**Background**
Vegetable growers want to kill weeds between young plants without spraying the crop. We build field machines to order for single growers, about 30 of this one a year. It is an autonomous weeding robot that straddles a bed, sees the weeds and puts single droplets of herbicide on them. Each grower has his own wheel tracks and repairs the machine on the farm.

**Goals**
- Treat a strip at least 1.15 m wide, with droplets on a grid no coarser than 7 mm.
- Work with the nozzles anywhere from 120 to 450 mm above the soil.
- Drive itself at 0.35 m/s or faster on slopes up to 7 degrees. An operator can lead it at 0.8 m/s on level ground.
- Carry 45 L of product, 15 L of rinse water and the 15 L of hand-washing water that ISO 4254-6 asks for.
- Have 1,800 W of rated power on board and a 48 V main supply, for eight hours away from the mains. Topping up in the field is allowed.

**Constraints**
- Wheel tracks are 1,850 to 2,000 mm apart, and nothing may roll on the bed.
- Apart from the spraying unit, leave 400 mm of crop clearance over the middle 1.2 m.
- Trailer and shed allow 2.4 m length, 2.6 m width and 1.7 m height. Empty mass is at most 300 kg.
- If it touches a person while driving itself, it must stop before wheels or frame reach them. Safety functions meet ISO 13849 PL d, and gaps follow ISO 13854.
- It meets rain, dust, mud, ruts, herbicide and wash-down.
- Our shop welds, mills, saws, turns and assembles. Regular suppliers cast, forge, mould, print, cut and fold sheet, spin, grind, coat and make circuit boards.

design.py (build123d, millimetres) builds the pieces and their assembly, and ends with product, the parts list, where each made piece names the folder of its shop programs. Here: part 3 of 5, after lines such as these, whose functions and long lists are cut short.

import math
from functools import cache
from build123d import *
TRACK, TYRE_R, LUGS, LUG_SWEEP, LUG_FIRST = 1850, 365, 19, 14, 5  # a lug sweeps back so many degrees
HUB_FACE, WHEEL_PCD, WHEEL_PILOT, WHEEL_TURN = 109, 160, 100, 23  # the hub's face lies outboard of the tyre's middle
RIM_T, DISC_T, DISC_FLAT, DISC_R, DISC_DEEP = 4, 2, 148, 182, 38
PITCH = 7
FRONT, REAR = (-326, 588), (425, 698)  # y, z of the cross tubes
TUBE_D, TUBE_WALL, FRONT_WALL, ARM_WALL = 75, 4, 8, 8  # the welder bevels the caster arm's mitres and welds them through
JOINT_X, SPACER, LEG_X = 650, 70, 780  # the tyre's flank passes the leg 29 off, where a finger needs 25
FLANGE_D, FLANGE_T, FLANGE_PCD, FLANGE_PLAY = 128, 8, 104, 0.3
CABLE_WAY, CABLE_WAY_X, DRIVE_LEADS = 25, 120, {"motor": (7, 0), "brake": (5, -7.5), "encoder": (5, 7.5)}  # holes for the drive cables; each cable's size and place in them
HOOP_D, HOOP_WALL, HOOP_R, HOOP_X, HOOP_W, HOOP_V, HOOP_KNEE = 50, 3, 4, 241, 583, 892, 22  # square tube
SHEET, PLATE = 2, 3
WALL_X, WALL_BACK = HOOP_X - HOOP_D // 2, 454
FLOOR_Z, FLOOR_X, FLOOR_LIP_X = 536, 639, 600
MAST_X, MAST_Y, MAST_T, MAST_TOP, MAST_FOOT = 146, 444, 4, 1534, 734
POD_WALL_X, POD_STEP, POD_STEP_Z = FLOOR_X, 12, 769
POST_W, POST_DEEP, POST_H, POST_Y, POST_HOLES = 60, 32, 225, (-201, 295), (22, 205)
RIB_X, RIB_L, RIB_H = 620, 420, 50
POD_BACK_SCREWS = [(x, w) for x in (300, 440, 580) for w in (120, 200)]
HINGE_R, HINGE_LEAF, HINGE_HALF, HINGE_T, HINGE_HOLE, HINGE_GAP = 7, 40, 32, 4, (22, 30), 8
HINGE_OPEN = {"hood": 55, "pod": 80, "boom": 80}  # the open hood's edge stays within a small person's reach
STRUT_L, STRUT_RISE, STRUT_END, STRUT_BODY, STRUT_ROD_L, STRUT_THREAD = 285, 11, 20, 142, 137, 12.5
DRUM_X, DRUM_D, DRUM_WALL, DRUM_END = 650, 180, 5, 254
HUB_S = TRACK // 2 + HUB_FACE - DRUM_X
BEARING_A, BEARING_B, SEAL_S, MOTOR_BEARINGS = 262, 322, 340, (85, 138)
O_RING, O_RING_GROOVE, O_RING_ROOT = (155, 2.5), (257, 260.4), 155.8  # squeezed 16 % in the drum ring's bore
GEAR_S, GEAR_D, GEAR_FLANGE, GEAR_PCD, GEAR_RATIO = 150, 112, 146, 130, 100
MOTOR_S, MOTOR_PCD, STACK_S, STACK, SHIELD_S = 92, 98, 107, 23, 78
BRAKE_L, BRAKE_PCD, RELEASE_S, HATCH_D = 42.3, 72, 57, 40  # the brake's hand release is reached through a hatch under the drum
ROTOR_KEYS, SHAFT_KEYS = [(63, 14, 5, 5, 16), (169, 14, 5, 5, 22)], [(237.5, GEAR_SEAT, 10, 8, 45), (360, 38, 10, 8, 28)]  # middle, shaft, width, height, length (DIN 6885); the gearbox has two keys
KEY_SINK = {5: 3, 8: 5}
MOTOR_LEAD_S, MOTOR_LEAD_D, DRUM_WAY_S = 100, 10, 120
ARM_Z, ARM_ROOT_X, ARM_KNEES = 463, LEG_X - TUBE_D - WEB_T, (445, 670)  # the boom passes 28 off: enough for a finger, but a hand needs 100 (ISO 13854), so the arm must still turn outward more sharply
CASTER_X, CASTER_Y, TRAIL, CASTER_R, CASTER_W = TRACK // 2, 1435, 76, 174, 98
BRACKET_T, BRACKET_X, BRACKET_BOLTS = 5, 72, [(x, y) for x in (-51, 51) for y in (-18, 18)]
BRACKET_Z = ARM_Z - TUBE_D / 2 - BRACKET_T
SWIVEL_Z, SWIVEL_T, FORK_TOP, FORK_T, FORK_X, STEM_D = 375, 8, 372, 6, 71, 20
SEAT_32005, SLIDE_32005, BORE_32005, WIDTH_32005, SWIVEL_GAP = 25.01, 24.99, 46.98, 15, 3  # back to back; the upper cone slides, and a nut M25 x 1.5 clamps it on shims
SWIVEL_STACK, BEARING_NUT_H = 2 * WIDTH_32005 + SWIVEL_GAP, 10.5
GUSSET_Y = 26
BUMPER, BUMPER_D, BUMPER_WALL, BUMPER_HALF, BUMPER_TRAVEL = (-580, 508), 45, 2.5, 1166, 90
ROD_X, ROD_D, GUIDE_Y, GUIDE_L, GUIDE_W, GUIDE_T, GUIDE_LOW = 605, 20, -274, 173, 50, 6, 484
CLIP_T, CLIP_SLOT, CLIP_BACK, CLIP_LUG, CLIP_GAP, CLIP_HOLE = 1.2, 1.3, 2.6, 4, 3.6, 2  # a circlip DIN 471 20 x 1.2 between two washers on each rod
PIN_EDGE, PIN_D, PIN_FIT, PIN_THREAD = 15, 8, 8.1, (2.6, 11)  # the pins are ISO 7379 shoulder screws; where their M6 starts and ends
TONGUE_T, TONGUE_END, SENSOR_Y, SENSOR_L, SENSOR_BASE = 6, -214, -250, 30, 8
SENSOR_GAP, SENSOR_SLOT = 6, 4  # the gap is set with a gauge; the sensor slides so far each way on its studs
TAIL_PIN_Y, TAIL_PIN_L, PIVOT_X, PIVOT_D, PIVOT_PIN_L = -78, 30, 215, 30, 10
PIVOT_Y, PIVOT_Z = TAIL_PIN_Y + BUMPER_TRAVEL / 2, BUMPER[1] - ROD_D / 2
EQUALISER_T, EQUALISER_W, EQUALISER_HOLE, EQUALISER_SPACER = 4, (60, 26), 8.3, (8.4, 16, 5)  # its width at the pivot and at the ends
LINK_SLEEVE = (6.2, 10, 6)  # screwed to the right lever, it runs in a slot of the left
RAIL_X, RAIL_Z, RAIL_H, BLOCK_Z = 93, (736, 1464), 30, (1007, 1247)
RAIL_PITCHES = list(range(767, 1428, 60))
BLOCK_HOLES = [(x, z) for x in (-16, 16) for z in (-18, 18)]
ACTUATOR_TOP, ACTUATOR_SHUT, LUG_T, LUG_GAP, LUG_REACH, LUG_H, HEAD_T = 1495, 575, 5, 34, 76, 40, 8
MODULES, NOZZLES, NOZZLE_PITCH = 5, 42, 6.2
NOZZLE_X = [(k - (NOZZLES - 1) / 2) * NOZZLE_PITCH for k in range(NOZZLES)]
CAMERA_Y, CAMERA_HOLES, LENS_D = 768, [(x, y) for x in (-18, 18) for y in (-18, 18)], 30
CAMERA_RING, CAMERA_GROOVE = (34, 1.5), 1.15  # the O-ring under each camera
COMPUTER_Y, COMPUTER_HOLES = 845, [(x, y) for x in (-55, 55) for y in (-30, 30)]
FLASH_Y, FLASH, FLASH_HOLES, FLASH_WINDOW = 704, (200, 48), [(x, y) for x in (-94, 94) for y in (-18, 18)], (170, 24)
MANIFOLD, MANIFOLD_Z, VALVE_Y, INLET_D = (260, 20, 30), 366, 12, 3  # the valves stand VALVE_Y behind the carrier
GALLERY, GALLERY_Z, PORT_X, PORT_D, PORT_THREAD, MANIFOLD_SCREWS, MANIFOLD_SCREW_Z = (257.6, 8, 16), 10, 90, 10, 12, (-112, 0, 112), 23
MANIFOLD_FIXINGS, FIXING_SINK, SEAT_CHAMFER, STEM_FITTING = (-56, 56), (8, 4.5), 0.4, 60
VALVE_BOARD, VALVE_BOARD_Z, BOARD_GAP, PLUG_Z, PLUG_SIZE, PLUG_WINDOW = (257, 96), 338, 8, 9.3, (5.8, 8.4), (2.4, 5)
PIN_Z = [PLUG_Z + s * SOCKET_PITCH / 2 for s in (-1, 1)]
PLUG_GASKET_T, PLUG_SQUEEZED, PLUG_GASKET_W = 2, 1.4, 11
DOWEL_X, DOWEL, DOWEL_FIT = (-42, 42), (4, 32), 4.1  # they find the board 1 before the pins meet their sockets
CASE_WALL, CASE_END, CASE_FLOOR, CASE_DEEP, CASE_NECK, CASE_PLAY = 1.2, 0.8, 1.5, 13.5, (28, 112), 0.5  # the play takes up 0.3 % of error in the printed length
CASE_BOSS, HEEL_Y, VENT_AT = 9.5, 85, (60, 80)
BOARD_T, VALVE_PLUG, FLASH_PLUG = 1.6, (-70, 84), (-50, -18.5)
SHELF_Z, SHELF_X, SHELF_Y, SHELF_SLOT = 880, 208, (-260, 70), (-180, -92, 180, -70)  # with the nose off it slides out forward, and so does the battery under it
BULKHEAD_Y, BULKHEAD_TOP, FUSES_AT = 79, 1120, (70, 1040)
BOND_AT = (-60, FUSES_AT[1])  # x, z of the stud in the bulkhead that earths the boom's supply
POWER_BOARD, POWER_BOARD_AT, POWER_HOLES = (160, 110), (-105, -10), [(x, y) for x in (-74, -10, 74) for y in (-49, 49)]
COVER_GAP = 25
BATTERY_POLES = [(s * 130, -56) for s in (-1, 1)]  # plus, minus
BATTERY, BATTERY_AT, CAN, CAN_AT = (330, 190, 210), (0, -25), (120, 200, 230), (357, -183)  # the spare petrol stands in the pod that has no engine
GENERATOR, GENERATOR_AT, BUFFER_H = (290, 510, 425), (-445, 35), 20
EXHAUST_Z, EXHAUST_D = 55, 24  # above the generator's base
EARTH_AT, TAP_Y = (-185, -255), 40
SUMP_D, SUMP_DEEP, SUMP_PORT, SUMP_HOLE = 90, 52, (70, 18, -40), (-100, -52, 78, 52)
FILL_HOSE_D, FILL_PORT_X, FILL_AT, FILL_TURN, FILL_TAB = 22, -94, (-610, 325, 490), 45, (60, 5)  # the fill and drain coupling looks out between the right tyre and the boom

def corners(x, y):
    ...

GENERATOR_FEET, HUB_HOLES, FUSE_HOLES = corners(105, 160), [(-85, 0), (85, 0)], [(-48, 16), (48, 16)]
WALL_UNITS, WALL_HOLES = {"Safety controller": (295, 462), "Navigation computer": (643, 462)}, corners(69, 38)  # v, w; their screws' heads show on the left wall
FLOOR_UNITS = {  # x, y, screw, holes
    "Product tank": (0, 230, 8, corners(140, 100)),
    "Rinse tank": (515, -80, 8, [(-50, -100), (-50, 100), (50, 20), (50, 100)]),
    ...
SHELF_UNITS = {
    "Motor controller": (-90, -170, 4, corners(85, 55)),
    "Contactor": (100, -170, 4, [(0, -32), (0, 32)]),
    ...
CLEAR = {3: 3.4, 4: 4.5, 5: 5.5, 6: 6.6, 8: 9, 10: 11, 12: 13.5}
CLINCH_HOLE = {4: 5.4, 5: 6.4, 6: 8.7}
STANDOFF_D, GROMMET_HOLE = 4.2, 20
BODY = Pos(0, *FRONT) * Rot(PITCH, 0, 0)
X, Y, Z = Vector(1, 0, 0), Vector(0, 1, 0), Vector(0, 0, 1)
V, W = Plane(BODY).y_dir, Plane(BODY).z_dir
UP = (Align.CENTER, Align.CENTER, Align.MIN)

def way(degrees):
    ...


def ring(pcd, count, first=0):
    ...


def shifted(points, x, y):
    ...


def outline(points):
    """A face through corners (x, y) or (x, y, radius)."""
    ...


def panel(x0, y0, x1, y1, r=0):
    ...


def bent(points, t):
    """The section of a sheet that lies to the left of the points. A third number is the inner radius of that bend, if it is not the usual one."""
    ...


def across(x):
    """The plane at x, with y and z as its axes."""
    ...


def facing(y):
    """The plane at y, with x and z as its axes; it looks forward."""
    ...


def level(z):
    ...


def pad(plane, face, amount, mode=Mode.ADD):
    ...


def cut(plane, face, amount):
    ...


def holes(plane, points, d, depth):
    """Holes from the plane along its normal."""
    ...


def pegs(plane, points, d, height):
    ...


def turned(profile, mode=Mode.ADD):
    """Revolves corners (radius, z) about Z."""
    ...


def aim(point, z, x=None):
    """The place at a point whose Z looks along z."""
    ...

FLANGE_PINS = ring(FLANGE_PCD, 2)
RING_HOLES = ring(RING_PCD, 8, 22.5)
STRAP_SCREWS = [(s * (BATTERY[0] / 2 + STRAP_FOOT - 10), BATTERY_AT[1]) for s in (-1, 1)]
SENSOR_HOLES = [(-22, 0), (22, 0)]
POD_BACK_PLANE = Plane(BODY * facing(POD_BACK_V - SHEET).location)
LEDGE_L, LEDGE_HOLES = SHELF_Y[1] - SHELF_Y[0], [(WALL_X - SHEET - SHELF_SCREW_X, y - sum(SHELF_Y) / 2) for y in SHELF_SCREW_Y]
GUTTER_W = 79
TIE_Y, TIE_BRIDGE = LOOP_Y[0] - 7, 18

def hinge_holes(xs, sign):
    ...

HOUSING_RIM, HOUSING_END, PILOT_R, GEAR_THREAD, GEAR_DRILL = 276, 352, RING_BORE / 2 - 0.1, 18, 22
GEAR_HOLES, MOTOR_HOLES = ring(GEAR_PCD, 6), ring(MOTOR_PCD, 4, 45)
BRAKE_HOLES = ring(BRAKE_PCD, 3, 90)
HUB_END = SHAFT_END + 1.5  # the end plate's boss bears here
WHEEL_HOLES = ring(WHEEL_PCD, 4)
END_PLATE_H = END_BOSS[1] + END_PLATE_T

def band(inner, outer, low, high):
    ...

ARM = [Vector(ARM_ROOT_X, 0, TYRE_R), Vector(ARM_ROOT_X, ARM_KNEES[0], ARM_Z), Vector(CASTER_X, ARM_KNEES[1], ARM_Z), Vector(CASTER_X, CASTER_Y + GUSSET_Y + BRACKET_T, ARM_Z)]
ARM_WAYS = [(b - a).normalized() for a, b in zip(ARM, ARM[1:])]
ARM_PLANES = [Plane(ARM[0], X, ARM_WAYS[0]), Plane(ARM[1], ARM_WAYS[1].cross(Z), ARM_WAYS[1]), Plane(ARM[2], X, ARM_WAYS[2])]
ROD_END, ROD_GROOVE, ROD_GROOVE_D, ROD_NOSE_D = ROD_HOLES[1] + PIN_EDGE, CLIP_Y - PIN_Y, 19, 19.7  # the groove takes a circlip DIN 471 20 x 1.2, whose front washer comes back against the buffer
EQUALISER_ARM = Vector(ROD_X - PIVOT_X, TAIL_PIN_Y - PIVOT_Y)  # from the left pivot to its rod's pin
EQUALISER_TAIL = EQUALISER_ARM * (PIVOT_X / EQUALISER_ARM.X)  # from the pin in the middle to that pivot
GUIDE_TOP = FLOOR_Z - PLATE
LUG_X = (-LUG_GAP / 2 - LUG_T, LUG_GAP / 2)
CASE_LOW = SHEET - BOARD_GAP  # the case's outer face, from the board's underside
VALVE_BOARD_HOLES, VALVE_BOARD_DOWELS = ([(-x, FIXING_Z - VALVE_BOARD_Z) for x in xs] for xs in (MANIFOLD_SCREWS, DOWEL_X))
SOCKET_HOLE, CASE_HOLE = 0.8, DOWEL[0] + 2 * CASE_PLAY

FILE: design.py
@cache
def make_valve_board():
    """The manifold's dowels place it, so that its sockets meet the valves' pins whatever the case's length."""
    with BuildPart() as board:
        pad(Plane.XY, panel(-VALVE_BOARD[0] / 2, 0, VALVE_BOARD[0] / 2, VALVE_BOARD[1]), BOARD_T)
        holes(Plane.XY, VALVE_BOARD_HOLES, 4.3, BOARD_T)
        holes(Plane.XY, VALVE_BOARD_DOWELS, DOWEL_FIT, BOARD_T)
        holes(Plane.XY, [(x, y) for x in NOZZLE_X for y in PIN_Z], SOCKET_HOLE, BOARD_T)
    return board.part


def case_outline(wall=0, end=0):
    """Round the valve board, with a neck over its plug."""
    by = CASE_PLAY + wall
    x, y, at, neck = VALVE_BOARD[0] / 2 + CASE_PLAY + end, VALVE_BOARD[1] + by, VALVE_PLUG[0], CASE_NECK[0] / 2 + wall
    return outline([(-x, -by), (x, -by), (x, y), (at + neck, y), (at + neck, CASE_NECK[1] + wall), (at - neck, CASE_NECK[1] + wall), (at - neck, y), (-x, y)])


def pin_windows(low, deep):
    """Only the pins pass, with 0.9 to spare all round."""
    with Locations(*[(x, PLUG_Z, low) for x in NOZZLE_X]):
        Box(*PLUG_WINDOW, deep, align=UP, mode=Mode.SUBTRACT)


@cache
def make_valve_case():
    """Keeps spray and wash water off the valve board, whose underside lies on z = 0 and is glued to the bosses; the lead is potted in its neck. Its heels stand on the carrier, against the gasket's push."""
    bosses, carrier = VALVE_BOARD_HOLES + VALVE_BOARD_DOWELS, -BOARD_GAP - MANIFOLD[1]
    with BuildPart() as case:
        pad(level(CASE_LOW), case_outline(CASE_WALL, CASE_END), CASE_DEEP - CASE_LOW)
        cut(level(CASE_LOW + CASE_FLOOR), case_outline(), CASE_DEEP - CASE_LOW)
        pegs(level(-BOARD_GAP), bosses, CASE_BOSS, BOARD_GAP)
        holes(level(-BOARD_GAP), bosses, CASE_HOLE, BOARD_GAP)
        pegs(level(carrier), [(x, HEEL_Y) for x in MANIFOLD_SCREWS], 6, CASE_LOW - carrier)
        pin_windows(CASE_LOW, CASE_FLOOR)
        holes(facing(CASE_NECK[1] + CASE_WALL), [(VALVE_PLUG[0], CASE_DEEP / 2)], 6.2, CASE_WALL)
    return case.part


@cache
def make_plug_gasket():
    """Stuck to the case; each valve's plug squeezes it by 30 % all round its window."""
    x = VALVE_BOARD[0] / 2 + CASE_PLAY + CASE_END
    with BuildPart() as gasket:
        pad(Plane.XY, panel(-x, PLUG_Z - PLUG_GASKET_W / 2, x, PLUG_Z + PLUG_GASKET_W / 2), PLUG_GASKET_T)
        pin_windows(0, PLUG_GASKET_T)
    return gasket.part


@cache
def make_valve_case_lid():
    """A membrane over its vent lets the case breathe and dry."""
    with BuildPart() as lid:
        pad(level(CASE_DEEP), case_outline(CASE_WALL, CASE_END), CASE_FLOOR)
        pegs(level(BOARD_T), VALVE_BOARD_HOLES + VALVE_BOARD_DOWELS, CASE_BOSS, CASE_DEEP - BOARD_T)
        holes(level(BOARD_T), VALVE_BOARD_HOLES, CASE_HOLE, CASE_DEEP)
        holes(level(BOARD_T), VALVE_BOARD_DOWELS, CASE_HOLE, 4)
        holes(level(CASE_DEEP), [VENT_AT], 5, CASE_FLOOR)
    return lid.part


def plain_board(size, spots):
    with BuildPart() as board:
        Box(*size, BOARD_T, align=UP)
        holes(Plane.XY, spots, 3.2, BOARD_T)
    return board.part


@cache
def make_flash_board():
    return plain_board(FLASH, FLASH_HOLES)


@cache
def make_power_board():
    return plain_board(POWER_BOARD, POWER_HOLES)


@cache
def make_board_cover():
    """Keeps rain and spills off the power board while the hood is open."""
    x, y = POWER_BOARD[0] / 2 + 8, POWER_BOARD[1] / 2 + 8
    with BuildPart() as cover:
        pad(Plane.XY, panel(-x, -y, x, y, 6), SHEET)
        holes(Plane.XY, POWER_HOLES, CLEAR[3], SHEET)
    return cover.part


# ======== Bought units


def block(size, r, z=0, at=(0, 0)):
    pad(level(z), panel(at[0] - size[0] / 2, at[1] - size[1] / 2, at[0] + size[0] / 2, at[1] + size[1] / 2, r), size[2])


def unit_holes(name):
    d, spots = {**FLOOR_UNITS, **SHELF_UNITS}[name][2:]
    return spots, d


HOSE_D, PORT_L = 12, 20


def hose_ports(points):
    """Push-in sockets for 12 x 8 tube, each at a place on a face and looking one way."""
    for at, out in points:
        pegs(Plane(Vector(at) - out * 6, z_dir=out), [(0, 0)], 20, PORT_L + 6)
        holes(Plane(Vector(at) + out * 3, z_dir=out), [(0, 0)], HOSE_D, PORT_L)


def tank(name, size, neck):
    """A rotomoulded tank with its cap, and moulded-in nuts below."""
    spots, d = unit_holes(name)
    with BuildPart() as part:
        Box(*size, align=UP)
        fillet(part.edges(), 22)
        with BuildPart(mode=Mode.SUBTRACT) as room:
            with Locations((0, 0, 4)):
                Box(size[0] - 8, size[1] - 8, size[2] - 8, align=UP)
            fillet(room.edges(), 18)
        turned([(0, size[2] - 1), (neck / 2 - 6, size[2] - 1), (neck / 2 - 6, size[2] + 10), (neck / 2, size[2] + 10), (neck / 2, size[2] + 32, 4), (0, size[2] + 32)])
        holes(level(size[2] - 6), [(0, 0)], neck - 20, 34)
        pegs(Plane.XY, spots, 22, 24)
        holes(Plane.XY, spots, d, 2.5 * d)
    return part.part


LEVEL_SENSOR, FILL_SOCKET, FILL_BACK = (150, -100, 544), 26, 40


@cache
def make_product_tank():
    """Its sump hangs through the floor, with the suction and return ports at one side and the fill and drain port at the other; the bottom's fall to it is left out"""
    (x, y, z), r = SUMP_PORT, SUMP_D / 2
    with BuildPart() as part:
        add(tank("Product tank", (380, 290, 530), 140))
        pegs(level(LEVEL_SENSOR[2] - 16), [LEVEL_SENSOR[:2]], 30, 16)
        turned([(0, 0), (r, 0), (r, -SUMP_DEEP, 3), (0, -SUMP_DEEP)])
        pegs(across(0), [(-y, z), (y, z)], 20, x - PORT_L)
        hose_ports([((x - PORT_L, s * y, z), X) for s in (-1, 1)])
        pegs(across(FILL_PORT_X), [(0, z)], FILL_HOSE_D + 8, 60)
        holes(across(FILL_PORT_X), [(0, z)], FILL_HOSE_D, FILL_SOCKET)
        holes(across(FILL_PORT_X), [(0, z)], 16, -FILL_PORT_X)
        holes(across(0), [(-y, z), (y, z)], 8, x)
        holes(level(4 - SUMP_DEEP), [(0, 0)], SUMP_D - 8, SUMP_DEEP)
    return part.part


@cache
def make_fill_coupling():
    """Its shoulder lies on z = 0. The poppet in its nose opens only under the filling station's half, and is drawn shut"""
    r = FILL_HOSE_D / 2
    with BuildPart() as part:
        turned([(r, -FILL_BACK), (r + 4, -FILL_BACK), (r + 4, 0), (11, 0), (11, 14), (9.5, 14), (9.5, 22), (8, 23), (8, 26), (9.5, 27), (9.5, 39), (8.5, 40), (0, 40), (0, 36), (6, 36), (6, FILL_SOCKET - FILL_BACK), (r, FILL_SOCKET - FILL_BACK)])
        hexagon(32, -8, 0, 12)
    return part.part


@cache
def make_rinse_tank():
    with BuildPart() as part:
        add(tank("Rinse tank", (180, 290, 370), 80))
        hose_ports([((-90, 100, 330), -X)])
        holes(across(-95), [(100, 330)], 8, 15)
    return part.part


@cache
def make_water_tank():
    """For washing hands: its push tap hangs through the floor."""
    with BuildPart() as part:
        add(tank("Water tank", (180, 270, 350), 80))
        pegs(level(-32), [(0, TAP_Y)], 24, 32)
        holes(level(-32), [(0, TAP_Y)], 8, 12)
    return part.part


CASES = {  # size, fins, and keyed sockets: the way that each looks, and its place on that side
    "Charger": ((260, 120, 80), 12, {"mains": (-X, 15), "earth": (-X, -20), "plus": (X, 20), "minus": (X, -20)}),
    "Motor controller": ((190, 130, 44), 10, {
        **{f"{side} {lead}": (-Y, s * (14 + 28 * k)) for s, side in ((1, "left"), (-1, "right")) for k, lead in enumerate(("encoder", "motor"))},
        "minus": (Z, (-10, 35)), "plus": (Z, (40, 35)), "safety": (Z, (70, -40)), "lift": (Z, (70, -10))}),
    "Converter": ((150, 90, 44), 8, {"minus": (-Y, -55), "plus": (-Y, 55), "out": (-X, 0)}),
    "Lift driver": ((60, 80, 30), 0, {"supply": (Z, (-15, 15)), "bus": (Z, (-15, -5)), "motor": (Z, (0, -20))}),
    "Navigation computer": ((170, 96, 54), 9, {
        **{name: (Y, x) for name, x in (("camera", -12), ("rtk", -37), ("fin", -62), ("level", 62))},
        **{name: (Z, (62 - 25 * k, 25)) for k, name in enumerate(("valves", "bus", "supply", "boom"))}}),
    "Safety controller": ((170, 96, 40), 0, {
        **{name: (Z, (62.5 - 25 * k, 28)) for k, name in enumerate(("generator", "Key switch", "Reset button", "Stop button", "boom", "bus"))},
        **{name: (Z, (62.5 - 25 * k, 0)) for k, name in enumerate(("left brake", "right brake", "tilt"))},
        **{name: (Z, (62.5 - 25 * k, -28)) for k, name in enumerate(("drive", "contactor 2", "contactor 1", "bumper", "safety", "safe"))}}),
    "Inclinometer": ((60, 36, 24), 0, {"out": (Z, (0, 0))}),
    "Fuse block": ((110, 50, 36), 0, {**{name: (Z, (26 * k - 39, -6)) for k, name in enumerate(("in", "drive", "boom", "converter"))}, "minus": (X, 0), "earth": (-X, 0)}),
    "Precharge resistor": ((70, 28, 15), 0, {"a": (Z, (-14, 0)), "b": (Z, (14, 0))}),
    "Module computer": ((130, 76, 46), 8, {"supply": (-X, 0), "valves": (X, 0), "camera": (-Y, 50), "flash": (-Y, -50)}),
    "Boom hub": ((200, 80, 40), 0, {**{k: (Y, 80 - 40 * k) for k in range(MODULES)}, "data": (X, 26), "supply": (X, 0), "safety": (X, -26), "earth": (-X, -13), "knobs": (-X, 13)}),
}
CASE_HOLES = {**dict.fromkeys(WALL_UNITS, (WALL_HOLES, 4)), "Module computer": (COMPUTER_HOLES, 4), "Boom hub": (HUB_HOLES, 4), "Fuse block": (FUSE_HOLES, 4)}
SOCKET_D, SOCKET_L, FIN_H = 16, 8, 10


def socket(unit, name):
    """The mouth of a socket on a case, looking outward."""
    size, _, sockets = CASES[unit]
    out, at = sockets[name]
    if out == Z:
        return aim((*at, size[2] + SOCKET_L), Z)
    return aim(out * (abs(out.dot(Vector(size))) / 2 + SOCKET_L) + Vector(abs(out.Y), abs(out.X), 0) * at + Z * 14, out)


@cache
def make_case(unit):
    """A sealed case on z = 0, with tapped holes below."""
    size, fins, sockets = CASES[unit]
    spots, d = CASE_HOLES.get(unit) or unit_holes(unit)
    with BuildPart() as case:
        block(size, 4)
        if fins:
            with Locations((0, 0, size[2] - FIN_H)), GridLocations(size[0] / (fins + 1), 1, fins, 1):
                Box(size[0] / (fins + 1) - 3, size[1], FIN_H, align=UP, mode=Mode.SUBTRACT)
        with Locations(*[socket(unit, name) * Rot(180, 0, 0) for name in sockets]):
            Cylinder(SOCKET_D / 2, SOCKET_L + FIN_H, align=UP)
        holes(Plane.XY, spots, d, 3 * d)
    return case.part


CONTACTOR_STUDS = [(0, -13), (0, 13)]


@cache
def make_contactor():
    spots, d = unit_holes("Contactor")
    with BuildPart() as contactor:
        block((50, 76, 12), 8)
        pegs(Plane.XY, [(0, 0)], 48, 58)
        pegs(level(58), CONTACTOR_STUDS, 8, 12)
        holes(Plane.XY, spots, d, 2.5 * d)
    return contactor.part


@cache
def make_pump():
    spots, d = unit_holes("Pump")
    with BuildPart() as pump:
        block((90, 110, 16), 8)
        pegs(facing(50), [(0, 54)], 80, 130)
        block((86, 54, 86), 12, 11, (0, 77))
        hose_ports([((0, 104, 40), Y), ((0, 77, 97), Z)])
        holes(Plane.XY, spots, d, 2.5 * d)
    return pump.part


@cache
def make_selector_valve():
    spots, d = unit_holes("Selector valve")
    with BuildPart() as valve:
        block((56, 56, 64), 6)
        block((38, 76, 70), 8, 6, (45, 0))
        hose_ports([((-28, 10, 40), -X), ((0, 0, 64), Z), ((0, -28, 40), -Y)])
        holes(Plane.XY, spots, d, 2.5 * d)
    return valve.part


@cache
def make_filter():
    spots, d = unit_holes("Filter")
    with BuildPart() as part:
        block((70, 70, 50), 14)
        turned([(0, 50), (34, 50), (34, 66), (29, 66), (27, 170, 18), (0, 170)])
        hose_ports([((-35, y, 30), -X) for y in (-14, 14)])
        holes(Plane.XY, spots, d, 2.5 * d)
    return part.part


@cache
def make_pressure_valve():
    spots, d = unit_holes("Pressure valve")
    with BuildPart() as valve:
        block((44, 60, 100), 6)
        pegs(level(100), [(0, 0)], 38, 50)
        hose_ports([((0, 30, 84), Y), ((0, -30, 84), -Y)])
        holes(Plane.XY, spots, d, 2.5 * d)
    return valve.part


@cache
def make_battery():
    with BuildPart() as battery:
        block(BATTERY, 8)
        chamfer(battery.faces().sort_by(Axis.Z)[-1].edges(), 3)
        pegs(level(BATTERY[2]), BATTERY_POLES, 18, 12)
    return battery.part


@cache
def make_fuel_can():
    with BuildPart() as can:
        Box(*CAN, align=UP)
        fillet(can.edges(), 14)
        pegs(level(CAN[2]), [(0, 55)], 48, 26)
        pad(across(-10), bent([(-24, CAN[2]), (-24, CAN[2] + 40, 10), (-84, CAN[2] + 40, 10), (-84, CAN[2])], 12), 20)
    return can.part


@cache
def make_generator():
    wide, long, high = GENERATOR
    with BuildPart() as generator:
        pad(across(-wide / 2), outline([(-long / 2, 0, 20), (long / 2, 0, 20), (long / 2, high - 50, 60), (-long / 2, high - 50, 60)]), wide)
        fillet(generator.edges().filter_by(Axis.X, reverse=True), 16)
        pad(across(-18), bent([(150, high - 50), (130, high, 20), (-130, high, 20), (-150, high - 50)], 20).intersect(panel(-200, high - 50, 200, high))[0], 36)
        pegs(level(high - 50), [(75, -130)], 64, 20)  # fuel cap
        pegs(Plane.ZX.offset(long / 2), [(EXHAUST_Z, 0)], EXHAUST_D, 14)
        for k in range(7):
            cut(facing(long / 2), panel(-100, 100 + 26 * k, 100, 112 + 26 * k, 5), 4)  # hot air out
            cut(facing(4 - long / 2), panel(-100, 36 + 26 * k, 100, 48 + 26 * k, 5), 4)  # cool air in
        cut(facing(6 - long / 2), panel(-90, 220, 90, 305, 10), 6)  # socket panel
        holes(Plane.XY, GENERATOR_FEET, 8, 14)
    return generator.part


@cache
def make_exhaust_elbow():
    """Turns the exhaust down through the duct's outlet; its union nut starts at z = 0, and it ends toward -y."""
    with BuildPart() as elbow:
        with BuildLine(Plane.YZ):
            FilletPolyline((0, 14), (0, 48), (-100, 48), radius=26)
        with BuildSketch(level(14)):
            Circle(EXHAUST_D / 2)
            Circle(EXHAUST_D / 2 - 1.5, mode=Mode.SUBTRACT)
        sweep()
        hexagon(30, 0, 12, EXHAUST_D)
        turned(band(EXHAUST_D / 2 - 1.5, 15, 12, 14))
    return elbow.part


@cache
def make_slab(long, wide, high):
    """A foam pad, a magnet or its strike."""
    with BuildPart() as slab:
        Box(long, wide, high, align=UP)
    return slab.part


@cache
def make_vent_patch():
    with BuildPart() as patch:
        Cylinder(6.5, 0.3, align=UP)
    return patch.part


@cache
def make_buffer():
    with BuildPart() as buffer:
        turned([(4, 0), (15, 0), (15, BUFFER_H), (4, BUFFER_H), (4, BUFFER_H + 12), (0, BUFFER_H + 12), (0, 10), (4, 10)])
    return buffer.part


@cache
def make_camera():
    """The body stands on z = 0 and the sealed lens tube looks to -z."""
    with BuildPart() as camera:
        block((46, 46, 38), 4)
        turned([(0, 0), (LENS_D / 2, 0), (LENS_D / 2, -30), (12, -30), (11, -27), (0, -28)])
        pegs(level(38), [(0, 0)], 14, 8)
        holes(Plane.XY, CAMERA_HOLES, 3, 8)
        turned(band(CAMERA_RING[0] / 2, CAMERA_RING[0] / 2 + 2, 0, CAMERA_GROOVE), Mode.SUBTRACT)
    return camera.part


@cache
def make_puck():
    with BuildPart() as puck:
        turned([(0, -14), (6, -14), (6, 0), (38, 0), (38, 10), (35, 18, 6), (0, 23)])
    return puck.part


@cache
def make_fin():
    with BuildPart() as fin:
        loft([panel(-24, -90, 24, 86, 10), level(54) * panel(-9, -44, 9, 54, 7)])
        fillet(fin.faces().sort_by(Axis.Z)[-1].edges(), 4)
        pegs(level(-14), [(0, 0)], 12, 14)
    return fin.part


@cache
def make_knob():
    with BuildPart() as knob:
        turned([(3, 0), (8, 0), (7, 12), (15, 16, 3), (15, 25, 3), (6, 26), (6, 24), (0, 24), (0, 14), (3, 14)])
    return knob.part


@cache
def make_panel_switch(head):
    """For a 22 mm panel hole; the panel's face lies on z = 0."""
    tops = {"knob": [(15, 18), (17, 20), (17, 54, 3), (0, 54)], "mushroom": [(15, 14), (20, 16), (20, 28, 8), (0, 31)], "button": [(15, 10), (12, 10), (12, 12, 1), (0, 12)], "key": [(15, 14, 2), (0, 14)]}
    with BuildPart() as switch:
        turned([(0, -40), (10, -40), (10, -16), (11, -16), (11, 0), (15, 0), *tops[head]])
        if head == "key":
            pad(across(-1.5), panel(-11, 12, 11, 36, 5), 3)
    return switch.part


MAIN_STUDS, MAIN_DEEP = [(-13, 0), (13, 0)], 56


@cache
def make_main_switch():
    """It comes from behind the panel, whose back lies on z = 0; the key's bow takes a padlock."""
    with BuildPart() as switch:
        turned([(0, 12 - MAIN_DEEP), (24, 12 - MAIN_DEEP, 3), (24, 0), (11, 0), (11, 14), (0, 14)])
        pegs(level(-MAIN_DEEP), MAIN_STUDS, 8, 12)
        pad(across(-3), panel(-10, 10, 10, 38, 3), 6)
        holes(across(-3), [(0, 29)], 8, 6)
    return switch.part


@cache
def make_bumper_sensor():
    """Its flange lies on z = 0, and its head looks along y."""
    with BuildPart() as sensor:
        block((56, SENSOR_L, SENSOR_BASE), 3)
        block((SENSOR_L, SENSOR_L, GUIDE_TOP - BUMPER[1] + SENSOR_L / 2), 2)
        with BuildSketch():
            with Locations(*SENSOR_HOLES):
                SlotCenterToCenter(2 * SENSOR_SLOT, CLEAR[4], rotation=90)
        extrude(amount=SENSOR_BASE, mode=Mode.SUBTRACT)
    return sensor.part


def sector(low, high, r):
    return outline([(0, 0), *[((way(a) * r).X, (way(a) * r).Y) for a in (low, (low + high) / 2, high)]])


@cache
def make_hinge_leaf():
    """The pin runs along x. Dogs on the knuckle run in the base's slots and end the opening."""
    with BuildPart() as leaf:
        pegs(across(-20), [(0, 0)], 2 * HINGE_R, 40)
        for x in (-20, 15.8):
            cut(across(x), panel(-9, -9, 9, 9) - sector(10, 50, 20), 4.2)
        pad(level(-HINGE_R), outline([(-15.8, 0), (15.8, 0), (15.8, 7.5), (HINGE_HALF, 7.5), (HINGE_HALF, HINGE_LEAF, 5), (-HINGE_HALF, HINGE_LEAF, 5), (-HINGE_HALF, 7.5), (-15.8, 7.5)]), HINGE_T)
        holes(across(-20), [(0, 0)], 6, 40)
        holes(level(-HINGE_R), hinge_holes([0], 1), CLEAR[5], HINGE_T)
    return leaf.part


@cache
def make_hinge_base(upright=False):
    """upright: its leaf hangs down the mast instead of lying flat."""
    on = Plane(Rot(90 + PITCH, 0, 0) * level(HINGE_R - HINGE_T).location) if upright else level(-HINGE_R)
    with BuildPart() as base:
        pad(on, outline([(-HINGE_HALF, 0), (-16, 0), (-16, -7.5), (16, -7.5), (16, 0), (HINGE_HALF, 0), (HINGE_HALF, -HINGE_LEAF, 5), (-HINGE_HALF, -HINGE_LEAF, 5)]), HINGE_T)
        for x, slot in ((-HINGE_HALF, -20.2), (16, 16)):
            pegs(across(x), [(0, 0)], 2 * HINGE_R, HINGE_HALF - 16)
            cut(across(slot), sector(5, 50 + HINGE_OPEN["hood" if upright else "pod"], 12), 4.2)
        pegs(across(-HINGE_HALF), [(0, 0)], 6, 2 * HINGE_HALF)
        if upright:
            pegs(on.offset(-HINGE_T), hinge_holes([0], -1), 10, HINGE_T)
        holes(on.offset(-HINGE_T), hinge_holes([0], -1), 5 if upright else CLEAR[5], 2 * HINGE_T)
    return base.part


@cache
def make_ball_stud():
    with BuildPart() as stud:
        turned([(0, -STRUT_THREAD), (3, -STRUT_THREAD), (3, 0), (2.7, 0), (2.7, STRUT_RISE), (0, STRUT_RISE)])
        hexagon(8, 0, 3.8)
        with Locations((0, 0, STRUT_RISE)):
            Sphere(5)
    return stud.part


def ball_socket(x, shank):
    """It sits on a ball stud at x; its shank starts at the other x."""
    revolve(Plane.XZ * outline([(x, 8), (x + 8, 8), (x + 8, 18, 1.5), (x, 18)]), Axis((x, 0, 0), Z))
    pegs(across(shank), [(0, STRUT_RISE)], 10, STRUT_END - 6.4)
    with Locations((x, 0, STRUT_RISE)):
        Sphere(5.1, mode=Mode.SUBTRACT)


@cache
def make_strut_tube():
    with BuildPart() as tube:
        pegs(across(STRUT_END), [(0, STRUT_RISE)], 18, STRUT_BODY)
        fillet(tube.edges().filter_by(GeomType.CIRCLE), 2)
        holes(across(STRUT_END + 6), [(0, STRUT_RISE)], 8.2, STRUT_BODY)
        ball_socket(0, 6.4)
    return tube.part


@cache
def make_strut_rod():
    with BuildPart() as rod:
        pegs(across(STRUT_L - STRUT_END - STRUT_ROD_L), [(0, STRUT_RISE)], 8, STRUT_ROD_L)
        ball_socket(STRUT_L, STRUT_L - STRUT_END)
    return rod.part


def rail_section(play, aside=0):
    x = play + aside
    side = [(10 + x, -play), (10 + x, 8), (7.3 + x, 10), (7.3 + x, 12), (10 + x, 14), (10 + x, 17.5 + play)]
    return outline(side + [(-x, y) for x, y in side[::-1]])


@cache
def make_rail():
    """Size 20; it lies on y = 0 and runs up Z."""
    with BuildPart() as rail:
        pad(level(RAIL_Z[0]), rail_section(0), RAIL_Z[1] - RAIL_Z[0])
        holes(facing(18), [(0, z) for z in RAIL_PITCHES], 6, 18)
        holes(facing(18), [(0, z) for z in RAIL_PITCHES], 9.5, 9)
    return rail.part


@cache
def make_rail_block(aside=0):
    with BuildPart() as part:
        pad(level(-25), panel(-22, 4.6, 22, RAIL_H), 50)
        pad(level(-38.5), panel(-21, 4.6, 21, RAIL_H - 1.5), 77)
        cut(level(-40), rail_section(0.05, aside), 80)
        holes(facing(RAIL_H), BLOCK_HOLES, 5, 7)
    return part.part


@cache
def make_actuator():
    """It hangs from its upper eye at the origin."""
    with BuildPart() as body:
        pegs(across(-15), [(0, 0)], 24, 30)
        block((30, 24, 24), 0, -24)
        block((104, 50, 44), 20, -68, (26, 0))
        pegs(level(35 - ACTUATOR_SHUT), [(0, 0)], 42, ACTUATOR_SHUT - 100)
        pegs(level(-190), [(52, 0)], 48, 125)
        holes(level(35 - ACTUATOR_SHUT), [(0, 0)], 30.1, 460)
        holes(across(-15), [(0, 0)], 10.1, 30)
    return body.part


@cache
def make_actuator_rod():
    with BuildPart() as rod:
        pegs(level(-14), [(0, 0)], 30, 505)
        holes(across(-15), [(0, 0)], 10.1, 30)
    return rod.part


@cache
def make_hose_fitting():
    """Its push-in collar stands above the valve board's case."""
    top = STEM_FITTING
    with BuildPart() as part:
        turned([(3.5, -10), (PORT_D / 2, -10), (PORT_D / 2, 5), (6, 5), (6, top - 24), (9.5, top - 20), (9.5, top), (HOSE_D / 2, top), (HOSE_D / 2, top - 17), (3.5, top - 17)])
        hexagon(14, 0, 5, 7)
    return part.part


@cache
def make_gland():
    with BuildPart() as gland:
        turned([(3.5, -8), (6, -8), (6, 6), (8.3, 6), (8.3, 22, 5), (3.5, 22)])
        hexagon(15, 0, 3.5, 7)
    return gland.part


@cache
def make_cable_bush(sealed=False):
    """Lines a cable way; its rim lies on the tube's crown, at z = 0. sealed: it is slit, and closes round each cable."""
    hole = CABLE_WAY / 2
    with BuildPart() as bush:
        turned([(0, -8), (hole, -8), (hole, 0), (hole + 3, 0), (hole + 3, 3, 1.5), (0, 3)])
        for d, y in DRIVE_LEADS.values() if sealed else [(CABLE_WAY - 4, 0)]:
            holes(level(-8), [(0, y)], d, 11)
    return bush.part


@cache
def make_cable_tie():
    """Drawn tight round a bridge of the loop bracket, whose front lies on y = 0, and round a run behind it."""
    x = TIE_BRIDGE / 2
    with BuildPart() as tie:
        pad(level(-2.4), outline([(-x - 1.2, -1.2, 1.2), (x + 1.2, -1.2, 1.2), (x + 1.2, 17.4, 8.2), (-x - 1.2, 17.4, 8.2)]), 4.8)
        pad(level(-3.5), panel(-4, -6, 4, 0, 1), 7)
        cut(level(-3.5), outline([(-x, 0), (x, 0), (x, 16.2, 7), (-x, 16.2, 7)]), 7)
    return tie.part


@cache
def make_grommet(wall):
    """It is pushed in from above, cone first."""
    hole = GROMMET_HOLE / 2
    with BuildPart() as grommet:
        turned([(7, -4), (hole - 0.6, -4), (hole + 0.8, -1), (hole + 0.8, 0), (hole, 0), (hole, wall), (hole + 2.5, wall), (hole + 2.5, wall + 3, 1.5), (7, wall + 3)])
    return grommet.part


# ======== Standard parts


def hexagon(flats, low, high, bore=0, mode=Mode.ADD):
    face = outline(ring(flats / math.cos(math.radians(30)), 6))
    pad(level(low), face - Face(Wire.make_circle(bore / 2)) if bore else face, high - low, mode)


@cache
def make_screw(standard, d, length):
    with BuildPart() as screw:
        shank = [(0, -length), (d / 2 - 0.1 * d, -length), (d / 2, 0.1 * d - length), (d / 2, 0)]
        if standard == "ISO4017":
            turned(shank + [(0, 0)])
            hexagon(*{8: (13, 0, 5.3), 10: (16, 0, 6.4), 12: (18, 0, 7.5)}[d])
        elif standard == "ISO4762":
            head, key = {3: (5.5, 2.5), 4: (7, 3), 5: (8.5, 4), 6: (10, 5), 8: (13, 6), 12: (18, 10)}[d]
            turned(shank + [(head / 2, 0), (head / 2, 0.9 * d), (head / 2 - 0.1 * d, d), (0, d)])
            hexagon(key, d / 2, d, mode=Mode.SUBTRACT)
        else:
            head, key = {3: (5.7, 2), 4: (7.6, 2.5), 5: (9.5, 3), 6: (10.5, 4), 8: (14, 5), 12: (21, 8)}[d]
            turned(shank + [(head / 2, 0), (head / 2, 0.12 * d), (0.42 * head, 0.34 * d), (0.65 * key, 0.55 * d), (0, 0.55 * d)])
            hexagon(key, 0.15 * d, d, mode=Mode.SUBTRACT)
    return screw.part

@cache
def make_shoulder_screw(length):
    """ISO 7379, 8 f9 with M6."""
    r, (neck, end) = PIN_D / 2 - 0.015, [-length - z for z in PIN_THREAD]
    with BuildPart() as screw:
        turned([(0, end), (2.4, end), (3, end + 0.6), (3, neck), (2.3, neck), (2.3, -length), (r - 0.2, -length), (r, 0.2 - length), (r, 0), (6.5, 0), (6.5, 5), (6, 5.5), (0, 5.5)])
        hexagon(4, 2.2, 5.5, mode=Mode.SUBTRACT)
    return screw.part


@cache
def make_dowel():
    r, long = DOWEL[0] / 2, DOWEL[1]
    with BuildPart() as dowel:
        turned([(0, 0), (r - 0.2, 0), (r, 0.6), (r, long - 0.6), (r - 0.2, long), (0, long)])
    return dowel.part


@cache
def make_lock_nut(d):
    flats, metal, high = {4: (7, 3.2, 5), 5: (8, 4.7, 6.2), 6: (10, 5.2, 6.9), 8: (13, 6.8, 9.2), 10: (16, 8.4, 11.4), 12: (18, 10.8, 14.4)}[d]
    with BuildPart() as nut:
        hexagon(flats, 0, metal, d)
        turned([(d / 2, metal), (0.47 * flats, metal), (0.4 * flats, high), (d / 2, high)])
    return nut.part


@cache
def make_flange_bolt():
    """DIN 6921 M8 x 30."""
    with BuildPart() as bolt:
        turned([(0, -30), (3.2, -30), (4, -29.2), (4, 0), (9, 0), (9, 1.2), (6.5, 2.4), (0, 2.4)])
        hexagon(13, 0, 8.1)
    return bolt.part


@cache
def make_flange_nut():
    """DIN 6926 M8."""
    with BuildPart() as nut:
        turned([(4, 0), (8.95, 0), (8.95, 1.2), (6.5, 2.4), (6.2, 8), (5.2, 9.4), (4, 9.4)])
        hexagon(13, 0, 7.6, 8)
    return nut.part


@cache
def make_dome_nut():
    with BuildPart() as nut:
        hexagon(8, 0, 4, 5)
        turned([(2.5, 4), (3.75, 4), (3.75, 10, 3.5), (0, 10), (0, 7.5), (2.5, 7.5)])
    return nut.part


@cache
def make_thin_nut(d, flats, high):
    with BuildPart() as nut:
        hexagon(flats, 0, high, d)
    return nut.part


@cache
def make_clinch_nut(d):
    body, high = {4: (7.9, 2), 5: (8.7, 2), 6: (11, 4)}[d]
    with BuildPart() as nut:
        turned([(d / 2, -0.9), (CLINCH_HOLE[d] / 2, -0.9), (CLINCH_HOLE[d] / 2, 0), (body / 2, 0), (body / 2, high), (d / 2, high)])
    return nut.part


@cache
def make_hex_spacer():
    with BuildPart() as spacer:
        hexagon(5.5, 0, COVER_GAP)
        pegs(level(-6), [(0, 0)], 3, 6)
        holes(level(COVER_GAP - 7), [(0, 0)], 3, 7)
    return spacer.part


@cache
def make_stud(d, length):
    with BuildPart() as stud:
        turned([(0, 0), (d / 2, 0), (d / 2, length - 0.5), (d / 2 - 0.5, length), (0, length)])
    return stud.part


@cache
def make_circlip():
    """DIN 471 20 x 1.2, sprung into its groove; it thins toward its lugs, which point to -y."""
    r, gap, aside = ROD_GROOVE_D / 2, CLIP_GAP / 2, (CLIP_GAP + CLIP_LUG) / 2
    down = math.sqrt((r + CLIP_LUG / 2) ** 2 - aside**2)
    with BuildPart() as clip:
        pegs(Plane.XY, [(0, 0.2 * CLIP_BACK)], 2 * (r + 0.8 * CLIP_BACK), CLIP_T)
        pad(Plane.XY, panel(-gap - CLIP_LUG, -r - CLIP_LUG, gap + CLIP_LUG, 0), CLIP_T)
        Cylinder(r + CLIP_LUG, CLIP_T, align=UP, mode=Mode.INTERSECT)
        holes(Plane.XY, [(0, 0)], ROD_GROOVE_D, CLIP_T)
        cut(Plane.XY, panel(-gap, -r - CLIP_LUG, gap, 0), CLIP_T)
        holes(Plane.XY, [(s * aside, -down) for s in (-1, 1)], CLIP_HOLE, CLIP_T)
    return clip.part


# ======== Putting it together. Screws and studs in tapped holes and clinch nuts go in with medium thread locker.

places, bodies, joins = {}, {"frame": []}, []
SCREW_NAMES = {"ISO4762": "Cap screw", "ISO7380": "Button screw", "ISO4017": "Hex bolt"}
screw_kinds = {}


def put(piece, place, body="frame"):
    places.setdefault(piece, []).append(place)
    bodies.setdefault(body, []).append(f"{piece}-{len(places[piece])}")
    return bodies[body][-1]


def join(kind, name, *others):
    joins.extend([name, other, kind] for other in others)


def step(steps, names, come=None, travel=60):
    """come: the way it comes from, or a list of moves from its place outward."""
    how = {} if come is None else {"path": [list(move) for move in come]} if isinstance(come, list) else {"from": list(come), "travel": travel}
    steps.append({"put": names, **how})
    return names


def fit(steps, piece, place, come=None, travel=60, body="frame", **to):
    """One copy in one step; the keywords name its joins, as in weld=[...]."""
    name = step(steps, [put(piece, place, body)], come, travel)[0]
    for kind, others in to.items():
        join(kind, name, *others)
    return name


def group(steps, name, inner, come, travel=60):
    steps.append({"group": name, "steps": inner})
    step(steps, ["@" + name], come, travel)


def on(plane, spots):
    """Places at the spots of a plane or place, looking along its normal."""
    base = plane.location if isinstance(plane, Plane) else plane
    return [base * Pos(*spot) for spot in spots]


def flipped(spots, by=0):
    """The same places, moved along their Z and looking the other way."""
    return [p * Pos(0, 0, by) * Rot(180, 0, 0) for p in spots]


def moved(spots, by):
    return [p * Pos(0, 0, by) for p in spots]


def sided(side, place):
    """The place on the left, or its mirror image on the right."""
    plane, flip = Plane(place), lambda v: Vector(side * v.X, v.Y, v.Z)
    return aim(flip(plane.origin), flip(plane.z_dir), flip(plane.x_dir) * side)


def axial(steps, piece, spots, travel, body="frame"):
    """Copies that all come along the first one's Z, or from behind if the travel is negative."""
    return step(steps, [put(piece, p, body) for p in spots], Plane(spots[0]).z_dir * math.copysign(1, travel), abs(travel))


def screws(steps, standard, d, length, spots, body="frame", then=()):
    """then: further moves on the way out of a tight place."""
    piece = f"{SCREW_NAMES[standard]} M{d}x{length}"
    screw_kinds[piece] = f"{standard} M{d}x{length}"
    if then:
        return step(steps, [put(piece, p, body) for p in spots], [Plane(spots[0]).z_dir * (length + 2), *then])
    return axial(steps, piece, spots, length + 2, body)


def pressed(steps, piece, sheet, spots, body="frame", travel=6):
    for name in axial(steps, piece, spots, travel, body):
        join("press", name, sheet)


def clinch(steps, d, sheet, spots, body="frame"):
    pressed(steps, f"Clinch nut M{d}", sheet, spots, body)


def bearing(steps, size, place, come, inner, outer, travel):
    return step(steps, [put(f"Bearing {size} inner", place, inner), put(f"Bearing {size} outer", place, outer)], come, travel)


def panel_switch(steps, piece, place, body):
    axial(steps, piece, [place], 45, body)
    axial(steps, "Panel nut M22", flipped([place], -SHEET), 42, body)


order, joints, loops, drives, couples, stops, springs, cables = [], [], [], [], [], [], [], []
SIDES = ((1, "Left"), (-1, "Right"))
FILL_WAY = way(180 - FILL_TURN)
FILL_PLACE = aim(FILL_AT, FILL_WAY, Z.cross(FILL_WAY))
TOOTHED = {5: (5.3, 10, 0.6), 6: (6.4, 11, 0.7)}  # DIN 6798 A, drawn flat


def hinge(name, on_body, at, axis, **more):
    joints.append({"name": name, "type": "hinge", "on": on_body, "moves": name, "at": list(at), "axis": list(axis), **more})


def weld_frame():
    """TIG welded in a jig, then coated."""
    floor = fit(order, "Floor", Pos())
    tubes = [fit(order, "Front tube", aim((0, *FRONT), X, V), -Y, weld=[floor]), fit(order, "Rear tube", aim((0, *REAR), X, Y), Y, 120, weld=[floor])]
    mast, walls = fit(order, "Mast", Pos(), Y, 150, weld=[tubes[1]]), []
    lugs = [fit(order, "Lug", aim((x, MAST_Y + MAST_T, ACTUATOR_TOP), X, Y), Y, 150, weld=[mast]) for x in LUG_X]
    fit(order, "Mast head", Pos(), Z, 30, weld=[mast, *lugs])
    for s, side in SIDES:
        out = X * s
        for tube, end in zip(tubes, (FRONT, REAR)):
            fit(order, "Flange", aim((s * JOINT_X, *end), -out, Y), out, 20, weld=[tube])
        guide = fit(order, "Bumper guide", Pos(s * ROD_X, 0, 0), -Z, weld=[floor])
        for y in (GUIDE_Y, GUIDE_Y + GUIDE_L + GUIDE_T):
            fit(order, "Guide plate", aim((s * ROD_X, y, BUMPER[1]), -Y, X), -Z, weld=[guide, floor])
        fit(order, "Pivot post", Pos(s * PIVOT_X, PIVOT_Y, PIVOT_Z), -Z, weld=[floor])
        wall = fit(order, f"{side} wall", Pos(), [out * 0.5, Z * 1000], weld=[floor, mast])
        walls.append(wall)
        at = aim((s * (WALL_X - SHEET), sum(SHELF_Y) / 2, SHELF_Z - SHEET), Z, -out)
        clinch(order, 5, fit(order, "Ledge", at, -out, weld=[wall]), flipped(on(at, LEDGE_HOLES), -PLATE))
        post = fit(order, "Hoop post", BODY * Pos(s * HOOP_X, 0, 0), W, weld=[tubes[0], wall])
        knee = fit(order, "Hoop knee", BODY * aim((s * HOOP_X, 0, HOOP_W - HOOP_KNEE), Y + Z, X), out, weld=[post])
        stub = fit(order, "Hoop stub", BODY * aim((s * MAST_X, HOOP_V, HOOP_W), out, -Y), out, weld=[mast])
        fit(order, f"{side} hoop rail", BODY * aim((s * HOOP_X, HOOP_KNEE, HOOP_W), Y, X), out, weld=[knee, stub, wall])
        fit(order, "Gutter", BODY * Pos(s * (WALL_X + GUTTER_W / 2), 0, 0), out, 100, weld=[wall])
        for y in POST_Y:
            at = aim((s * POD_WALL_X, y, FLOOR_Z), Z, -out)
            post = fit(order, "Pod post", at, Z, weld=[floor])
            clinch(order, 5, post, on(at * across(PLATE).location, [(0, z) for z in POST_HOLES]))
        fit(order, "Floor rib", Pos(s * RIB_X, sum(POST_Y) / 2, FLOOR_Z), Z, weld=[floor])
    fit(order, "Coupling tab", FILL_PLACE, -Z, 70, weld=[floor])
    bulkhead = fit(order, "Bulkhead", Pos(), Z, 760, weld=[floor, *walls])
    fit(order, "Loop bracket", Pos(), Y, 120, weld=[mast, wall])
    fit(order, "Can cradle", Pos(*CAN_AT, FLOOR_Z), [X * 20, Z * 600], weld=[floor])
    duct = fit(order, "Duct", Pos(GENERATOR_AT[0], 0, 0), [Y * -10, Z * 600], weld=[floor])
    fit(order, "Duct roof", Pos(GENERATOR_AT[0], 0, 0), Z, 600, weld=[floor, duct])
    pressed(order, "Stud M4x20", floor, flipped(on(level(FLOOR_Z), shifted(SENSOR_HOLES, 0, SENSOR_Y))), travel=-30)
    pressed(order, "Stud M5x15", floor, on(level(FLOOR_Z - PLATE), [EARTH_AT]), travel=-30)
    pressed(order, "Stud M5x15", bulkhead, on(facing(BULKHEAD_Y + SHEET), [BOND_AT]), travel=-30)
    clinch(order, 6, floor, flipped(on(level(FLOOR_Z - PLATE), STRAP_SCREWS)))
    clinch(order, 5, floor, on(POD_BACK_PLANE.offset(PLATE), [(s * x, w) for s in (-1, 1) for x, w in POD_BACK_SCREWS]))


def drum_place(s):
    """Z runs out along the axle and Y up the front leg."""
    return aim((s * DRUM_X, 0, TYRE_R), X * s, Vector(0, FRONT[0], FRONT[1] - TYRE_R).cross(X * s))


def fit_leg(s, side):
    out, at, leg = X * s, drum_place(s), []
    drum = fit(leg, "Drum", aim(at.position, out, Y * s))
    fit(leg, "Drum cap", at, -out, weld=[drum])
    fit(leg, "Drum ring", at, out, weld=[drum])
    if s > 0:
        last = fit(leg, "Arm root", ARM_PLANES[0].location, ARM_WAYS[0], weld=[drum])
        web = fit(leg, "Arm web", aim((ARM_ROOT_X + TUBE_D / 2, 0, TYRE_R), X, Y), ARM_WAYS[0], 450, weld=[drum, last])
    for piece, end in (("Front leg", FRONT), ("Rear leg", REAR)):
        up = Vector(0, end[0], end[1] - TYRE_R).normalized()
        tube = fit(leg, piece, aim((s * LEG_X, 0, TYRE_R), up, -out), up, weld=[drum])
        stub = fit(leg, "Leg stub", aim((s * (JOINT_X + SPACER + 1), *end), out, -up), -out, weld=[tube])
        fit(leg, "Flange", aim((s * (JOINT_X + SPACER), *end), out, Y), -out, 20, weld=[stub])
    if s > 0:
        join("weld", web, tube)
        for piece, plane in zip(("Arm knee", "Arm tube"), ARM_PLANES[1:]):
            last = fit(leg, piece, plane.location, plane.z_dir, weld=[last])
        fit(leg, "Arm cap", aim(ARM[-1], Y, -X), Y, weld=[last])
        bracket = fit(leg, "Caster bracket", Pos(CASTER_X, CASTER_Y, BRACKET_Z), -Z, 90, weld=[last])
        for i, j in corners(1, 1):
            fit(leg, "Gusset", aim((CASTER_X, CASTER_Y + j * (GUSSET_Y + BRACKET_T / 2) + i * BRACKET_T / 2, BRACKET_Z + BRACKET_T), Y * -i, X * i), Y * j, 70, weld=[last, bracket])
    fit(leg, "Cable bush", at * aim((0, math.sqrt((DRUM_D / 2 - DRUM_WALL) ** 2 - (CABLE_WAY / 2 + 3) ** 2), DRUM_WAY_S), -Y), [-Plane(at).y_dir * 40, out * 160], press=[drum])
    fit(leg, "Hatch plug", aim((s * (DRUM_X + RELEASE_S), 0, TYRE_R - DRUM_D / 2), -Z, out), -Z, 15, press=[drum])

    def bolt(x, end, head):
        """The faces are bare, and take liquid gasket. The nuts are held in place, and the bolts go in from between the spacer's flanges."""
        for up in (-1, 1):
            spots = on(aim((s * x, *end), head, Y) * Pos(0, 0, FLANGE_T), ring(FLANGE_PCD, 4, 45))
            spots, aside = [p for p in spots if (p.position.Z - end[1]) * up > 0], [Z * (45 * up), Y * math.copysign(250, end[0])]
            step(order, [put("Flange nut M8", p) for p in flipped(spots, -2 * FLANGE_T)], aside)
            step(order, [put("Flange bolt M8x30", p) for p in spots], [head * 31, *aside])

    for end, where in ((FRONT, "front"), (REAR, "rear")):
        spacer = []
        tube = fit(spacer, "Spacer tube", aim((s * (JOINT_X + 1), *end), out, Y))
        for x, inward in ((JOINT_X, out), (JOINT_X + SPACER, -out)):
            face = aim((s * x, *end), inward, Y)
            pressed(spacer, "Spring pin", fit(spacer, "Flange", face, -inward, 20, weld=[tube]), moved(on(face, FLANGE_PINS), -FLANGE_T), travel=-12)
        group(order, f"{side} {where} spacer".lower(), spacer, out)
        bolt(JOINT_X, end, out)
    group(order, f"{side} leg".lower(), leg, out, 120)
    for end in (FRONT, REAR):
        bolt(JOINT_X + SPACER, end, -out)


BRAKE_TURN = -120  # so that its hand release points down


def fit_drive(s, side):
    """Motor, 100 to 1 planetary gearbox, keyed shaft on two bearings, hub and wheel."""
    out, at = X * s, drum_place(s)
    wheel, rotor = f"{side.lower()} wheel", f"{side.lower()} rotor"
    spin = aim((s * DRUM_X, 0, TYRE_R), out, (0, way(WHEEL_TURN).X, way(WHEEL_TURN).Y))

    def along(z, base=at):
        return base * Pos(0, 0, z)

    def keys(steps, base, sizes, body):
        for middle, d, wide, high, long in sizes:
            fit(steps, f"Key {wide}x{high}x{long}", base * aim((0, d / 2 - KEY_SINK[high], middle), Y, Z), Plane(base).y_dir, 12, body)

    shaft_set = []
    shaft = fit(shaft_set, "Wheel shaft", spin, body=wheel)
    races = [bearing(shaft_set, 6208, along(z), come, wheel, "frame", 72) for z, come in ((BEARING_A, -out), (BEARING_B, out))]
    keys(shaft_set, spin, SHAFT_KEYS, wheel)
    keys(shaft_set, spin * Rot(0, 0, 180), SHAFT_KEYS[:1], wheel)
    unit = []
    housing = fit(unit, "Bearing housing", at)
    unit.append({"put": [put("O-ring", along(sum(O_RING_GROOVE) / 2))], "in_place": "opened"})
    fit(unit, "Shaft seal", along(SEAL_S + 0.5), -out, 100, press=[housing])
    group(unit, f"{wheel} shaft", shaft_set, -out, 140)
    join("press", shaft, *[inner for inner, _ in races])
    gears = step(unit, [put("Gearbox", at), put("Gearbox input", at, rotor), put("Gearbox output", spin, wheel)], -out, 60)
    screws(unit, "ISO4762", 8, 30, flipped(on(along(240), GEAR_HOLES)))
    stator_set, rotor_set = [], []
    can = fit(stator_set, "Motor housing", at * Rot(0, 0, -90))
    stator = step(stator_set, [put("Stator", along(STACK_S)), put("Windings", along(STACK_S + STACK)), put("Windings", along(STACK_S) * Rot(180, 0, 0))], -out, 50)[0]
    join("glue", stator, can)
    fit(stator_set, "Motor socket", at * aim((GEAR_D / 2, 0, MOTOR_LEAD_S), X, Z), Plane(at).x_dir, 15, glue=[can])
    group(unit, f"{side.lower()} stator", stator_set, -out, 20)
    spindle = fit(rotor_set, "Rotor shaft", at, body=rotor)
    magnets = fit(rotor_set, "Rotor", along(STACK_S), out, 85, rotor, glue=[spindle])
    races = [bearing(rotor_set, 6003, along(z), come, rotor, "frame", 80) for z, come in zip(MOTOR_BEARINGS[::-1], (out, -out))]
    keys(rotor_set, at, ROTOR_KEYS, rotor)
    group(unit, rotor, rotor_set, -out, 100)
    shield = fit(unit, "End shield", at, -out, 80)
    for (inner, outer), seat in zip(races, (can, shield)):
        join("press", inner, spindle)
        join("press", outer, seat)
    screws(unit, "ISO4762", 5, 80, flipped(on(along(SHIELD_S), MOTOR_HOLES)))
    brake = along(SHIELD_S) * Rot(0, 180, 0)
    step(unit, [put("Brake", brake * Rot(0, 0, s * BRAKE_TURN)), put("Brake disc", brake, rotor)], -out, 65)
    fit(unit, "Encoder ring", along(20), -out, 20, rotor, glue=[spindle])
    fit(unit, "Encoder", along(BRAKE_L, brake), -out, 25)
    screws(unit, "ISO4762", 4, 55, on(along(BRAKE_L + 2, brake), BRAKE_HOLES))
    group(order, f"{side.lower()} drive", unit, out, 260)
    screws(order, "ISO4762", 8, 25, on(along(HOUSING_RIM), RING_HOLES))
    fit(order, "Hub", spin * Rot(0, 0, 90), out, 60, wheel)
    fit(order, "End plate", along(HUB_END, spin), out, 20, wheel)
    axial(order, "Hub screw M12x35", [along(HUB_END + END_PLATE_H, spin)], 37, wheel)
    phase = way(-1 if s > 0 else -LUG_FIRST)
    tyre = put("Tyre", aim((s * TRACK / 2, 0, TYRE_R), X, (0, phase.X, phase.Y)), wheel)
    step(order, [put("Rim", along(HUB_S - HUB_FACE, spin), wheel), tyre], out, 220)
    fit(order, "Hub disc", along(HUB_S + RIM_T, spin), out, 50, wheel)
    seats = on(along(HUB_S + RIM_T + DISC_T, spin), WHEEL_HOLES)
    axial(order, "Washer M12", seats, 10, wheel)
    screws(order, "ISO4762", 12, 25, moved(seats, 2.5), wheel)
    hinge(wheel, "frame", (s * TRACK / 2, 0, TYRE_R), X)
    hinge(rotor, "frame", (s * (DRUM_X + STACK_S), 0, TYRE_R), X)
    couples.append({"follows": rotor, "drive": wheel, "ratio": GEAR_RATIO, "between": gears[1:], "unit": True})
    drives.append({"joint": wheel, "by": [stator, magnets], "rated": 215, "peak": 400, "speed": 141, "brake": True})  # 2.4 N m x 100 x 0.9; 0.9 m/s when led by hand. The brakes give 2.5 m/s2 on the level


def fit_caster():
    foot, at = Pos(CASTER_X, CASTER_Y, 0), Pos(CASTER_X, CASTER_Y, SWIVEL_Z)
    unit, fork_set = [], []
    housing = fit(unit, "Swivel housing", at)
    upper = bearing(unit, 32005, at * Pos(0, 0, SWIVEL_STACK) * Rot(180, 0, 0), Z, "caster", "frame", 30)
    fit(unit, "Shim pack", at * Pos(0, 0, WIDTH_32005), -Z, 20, "caster")  # picked so that the clamped bearings have no play
    lower = bearing(unit, 32005, at, -Z, "caster", "frame", 20)
    fork = fit(fork_set, "Fork", foot, body="caster")
    stem = fit(fork_set, "Stem", at, Z, 20, "caster", weld=[fork])
    group(unit, "fork", fork_set, -Z, 50)
    join("press", lower[0], stem)
    join("press", housing, upper[1], lower[1])
    fit(unit, "Bearing nut", at * Pos(0, 0, SWIVEL_STACK), Z, 14, "caster")
    axle = aim((CASTER_X, CASTER_Y + TRAIL, CASTER_R), X, Y)
    step(unit, [put("Caster tyre", axle, "caster wheel"), put("Caster rim", axle, "caster wheel"), put("Caster hub sleeve", axle * Pos(0, 0, FORK_T - FORK_X), "caster")], Y, 300)
    screws(unit, "ISO4017", 12, 160, flipped([axle], -FORK_X), "caster")
    axial(unit, "Lock nut M12", moved([axle], FORK_X), 22, "caster")
    group(order, "caster", unit, -Z, 30)
    heads = on(foot * Pos(0, 0, BRACKET_Z + BRACKET_T), BRACKET_BOLTS)
    screws(order, "ISO4762", 8, 25, heads)
    axial(order, "Lock nut M8", flipped(heads, -BRACKET_T - SWIVEL_T), 14)
    hinge("caster", "frame", at.position, Z)
    hinge("caster wheel", "caster", axle.position, X)


RODS = [f"{side.lower()} bumper rod" for _, side in SIDES]


def pin(steps, length, head, body, held=None):
    """A shoulder screw, whose washer and nut are drawn against its shoulder. held: the way they come, if they are held in place before it goes in."""
    if not held:
        axial(steps, f"Shoulder screw 8x{length}", [head], length + 13, body)
    for piece, by in (("Washer M6", 0), ("Lock nut M6", 1.6)):
        fit(steps, piece, flipped([head], -length - by)[0], held or -Plane(head).z_dir, 30, body)
    if held:
        axial(steps, f"Shoulder screw 8x{length}", [head], length + 13, body)


def fit_equalisers():
    """The left lever lies over the right one, and spacers make up the rest of each pin."""
    low, names = PIVOT_Z - PIVOT_PIN_L, [f"{side.lower()} equaliser" for _, side in SIDES]
    for (s, side), name, rod in zip(SIDES, names, RODS):
        lever, spacer = (low + EQUALISER_SPACER[2], low) if s > 0 else (low, low + EQUALISER_T)
        pivot, arm = Vector(s * PIVOT_X, PIVOT_Y, low), Vector(s * EQUALISER_ARM.X, EQUALISER_ARM.Y)
        layers = [(spacer, [put("Equaliser spacer", Pos(p.X, p.Y, spacer), body) for p, body in ((pivot, "frame"), (pivot + arm, rod))]),
                  (lever, [put(f"{side} equaliser", aim((pivot.X, pivot.Y, lever), Z, arm), name)])]
        for _, copies in sorted(layers, reverse=True):
            step(order, copies, -Z, 30)
        axial(order, f"Shoulder screw 8x{PIVOT_PIN_L}", [aim(pivot, -Z)], PIVOT_PIN_L + 13)
        pin(order, TAIL_PIN_L, aim(pivot + arm, -Z), rod, Y)
        hinge(name, "frame", pivot + Z * (lever - low), Z)
        loops.append({"between": [name, rod], "type": "slot", "at": list(pivot + arm + Z * (lever - low)), "axis": list(Z), "along": list(arm.normalized())})
    middle = Vector(PIVOT_X, PIVOT_Y, low) - EQUALISER_TAIL
    sleeve = middle + Z * EQUALISER_T
    fit(order, "Link sleeve", Pos(sleeve), [Z * 8, Y * 60], body=names[1])
    fit(order, "Washer M6", Pos(sleeve + Z * LINK_SLEEVE[2]), Y, 60, names[1])
    fit(order, "Lock nut M6", Pos(sleeve + Z * (LINK_SLEEVE[2] + 1.6)), Y, 60, names[1])
    screws(order, "ISO4762", 6, 20, [aim(middle, -Z)], names[1])
    loops.append({"between": names, "type": "slot", "at": list(middle + Z * EQUALISER_SPACER[2]), "axis": list(Z), "along": list(EQUALISER_TAIL.normalized())})
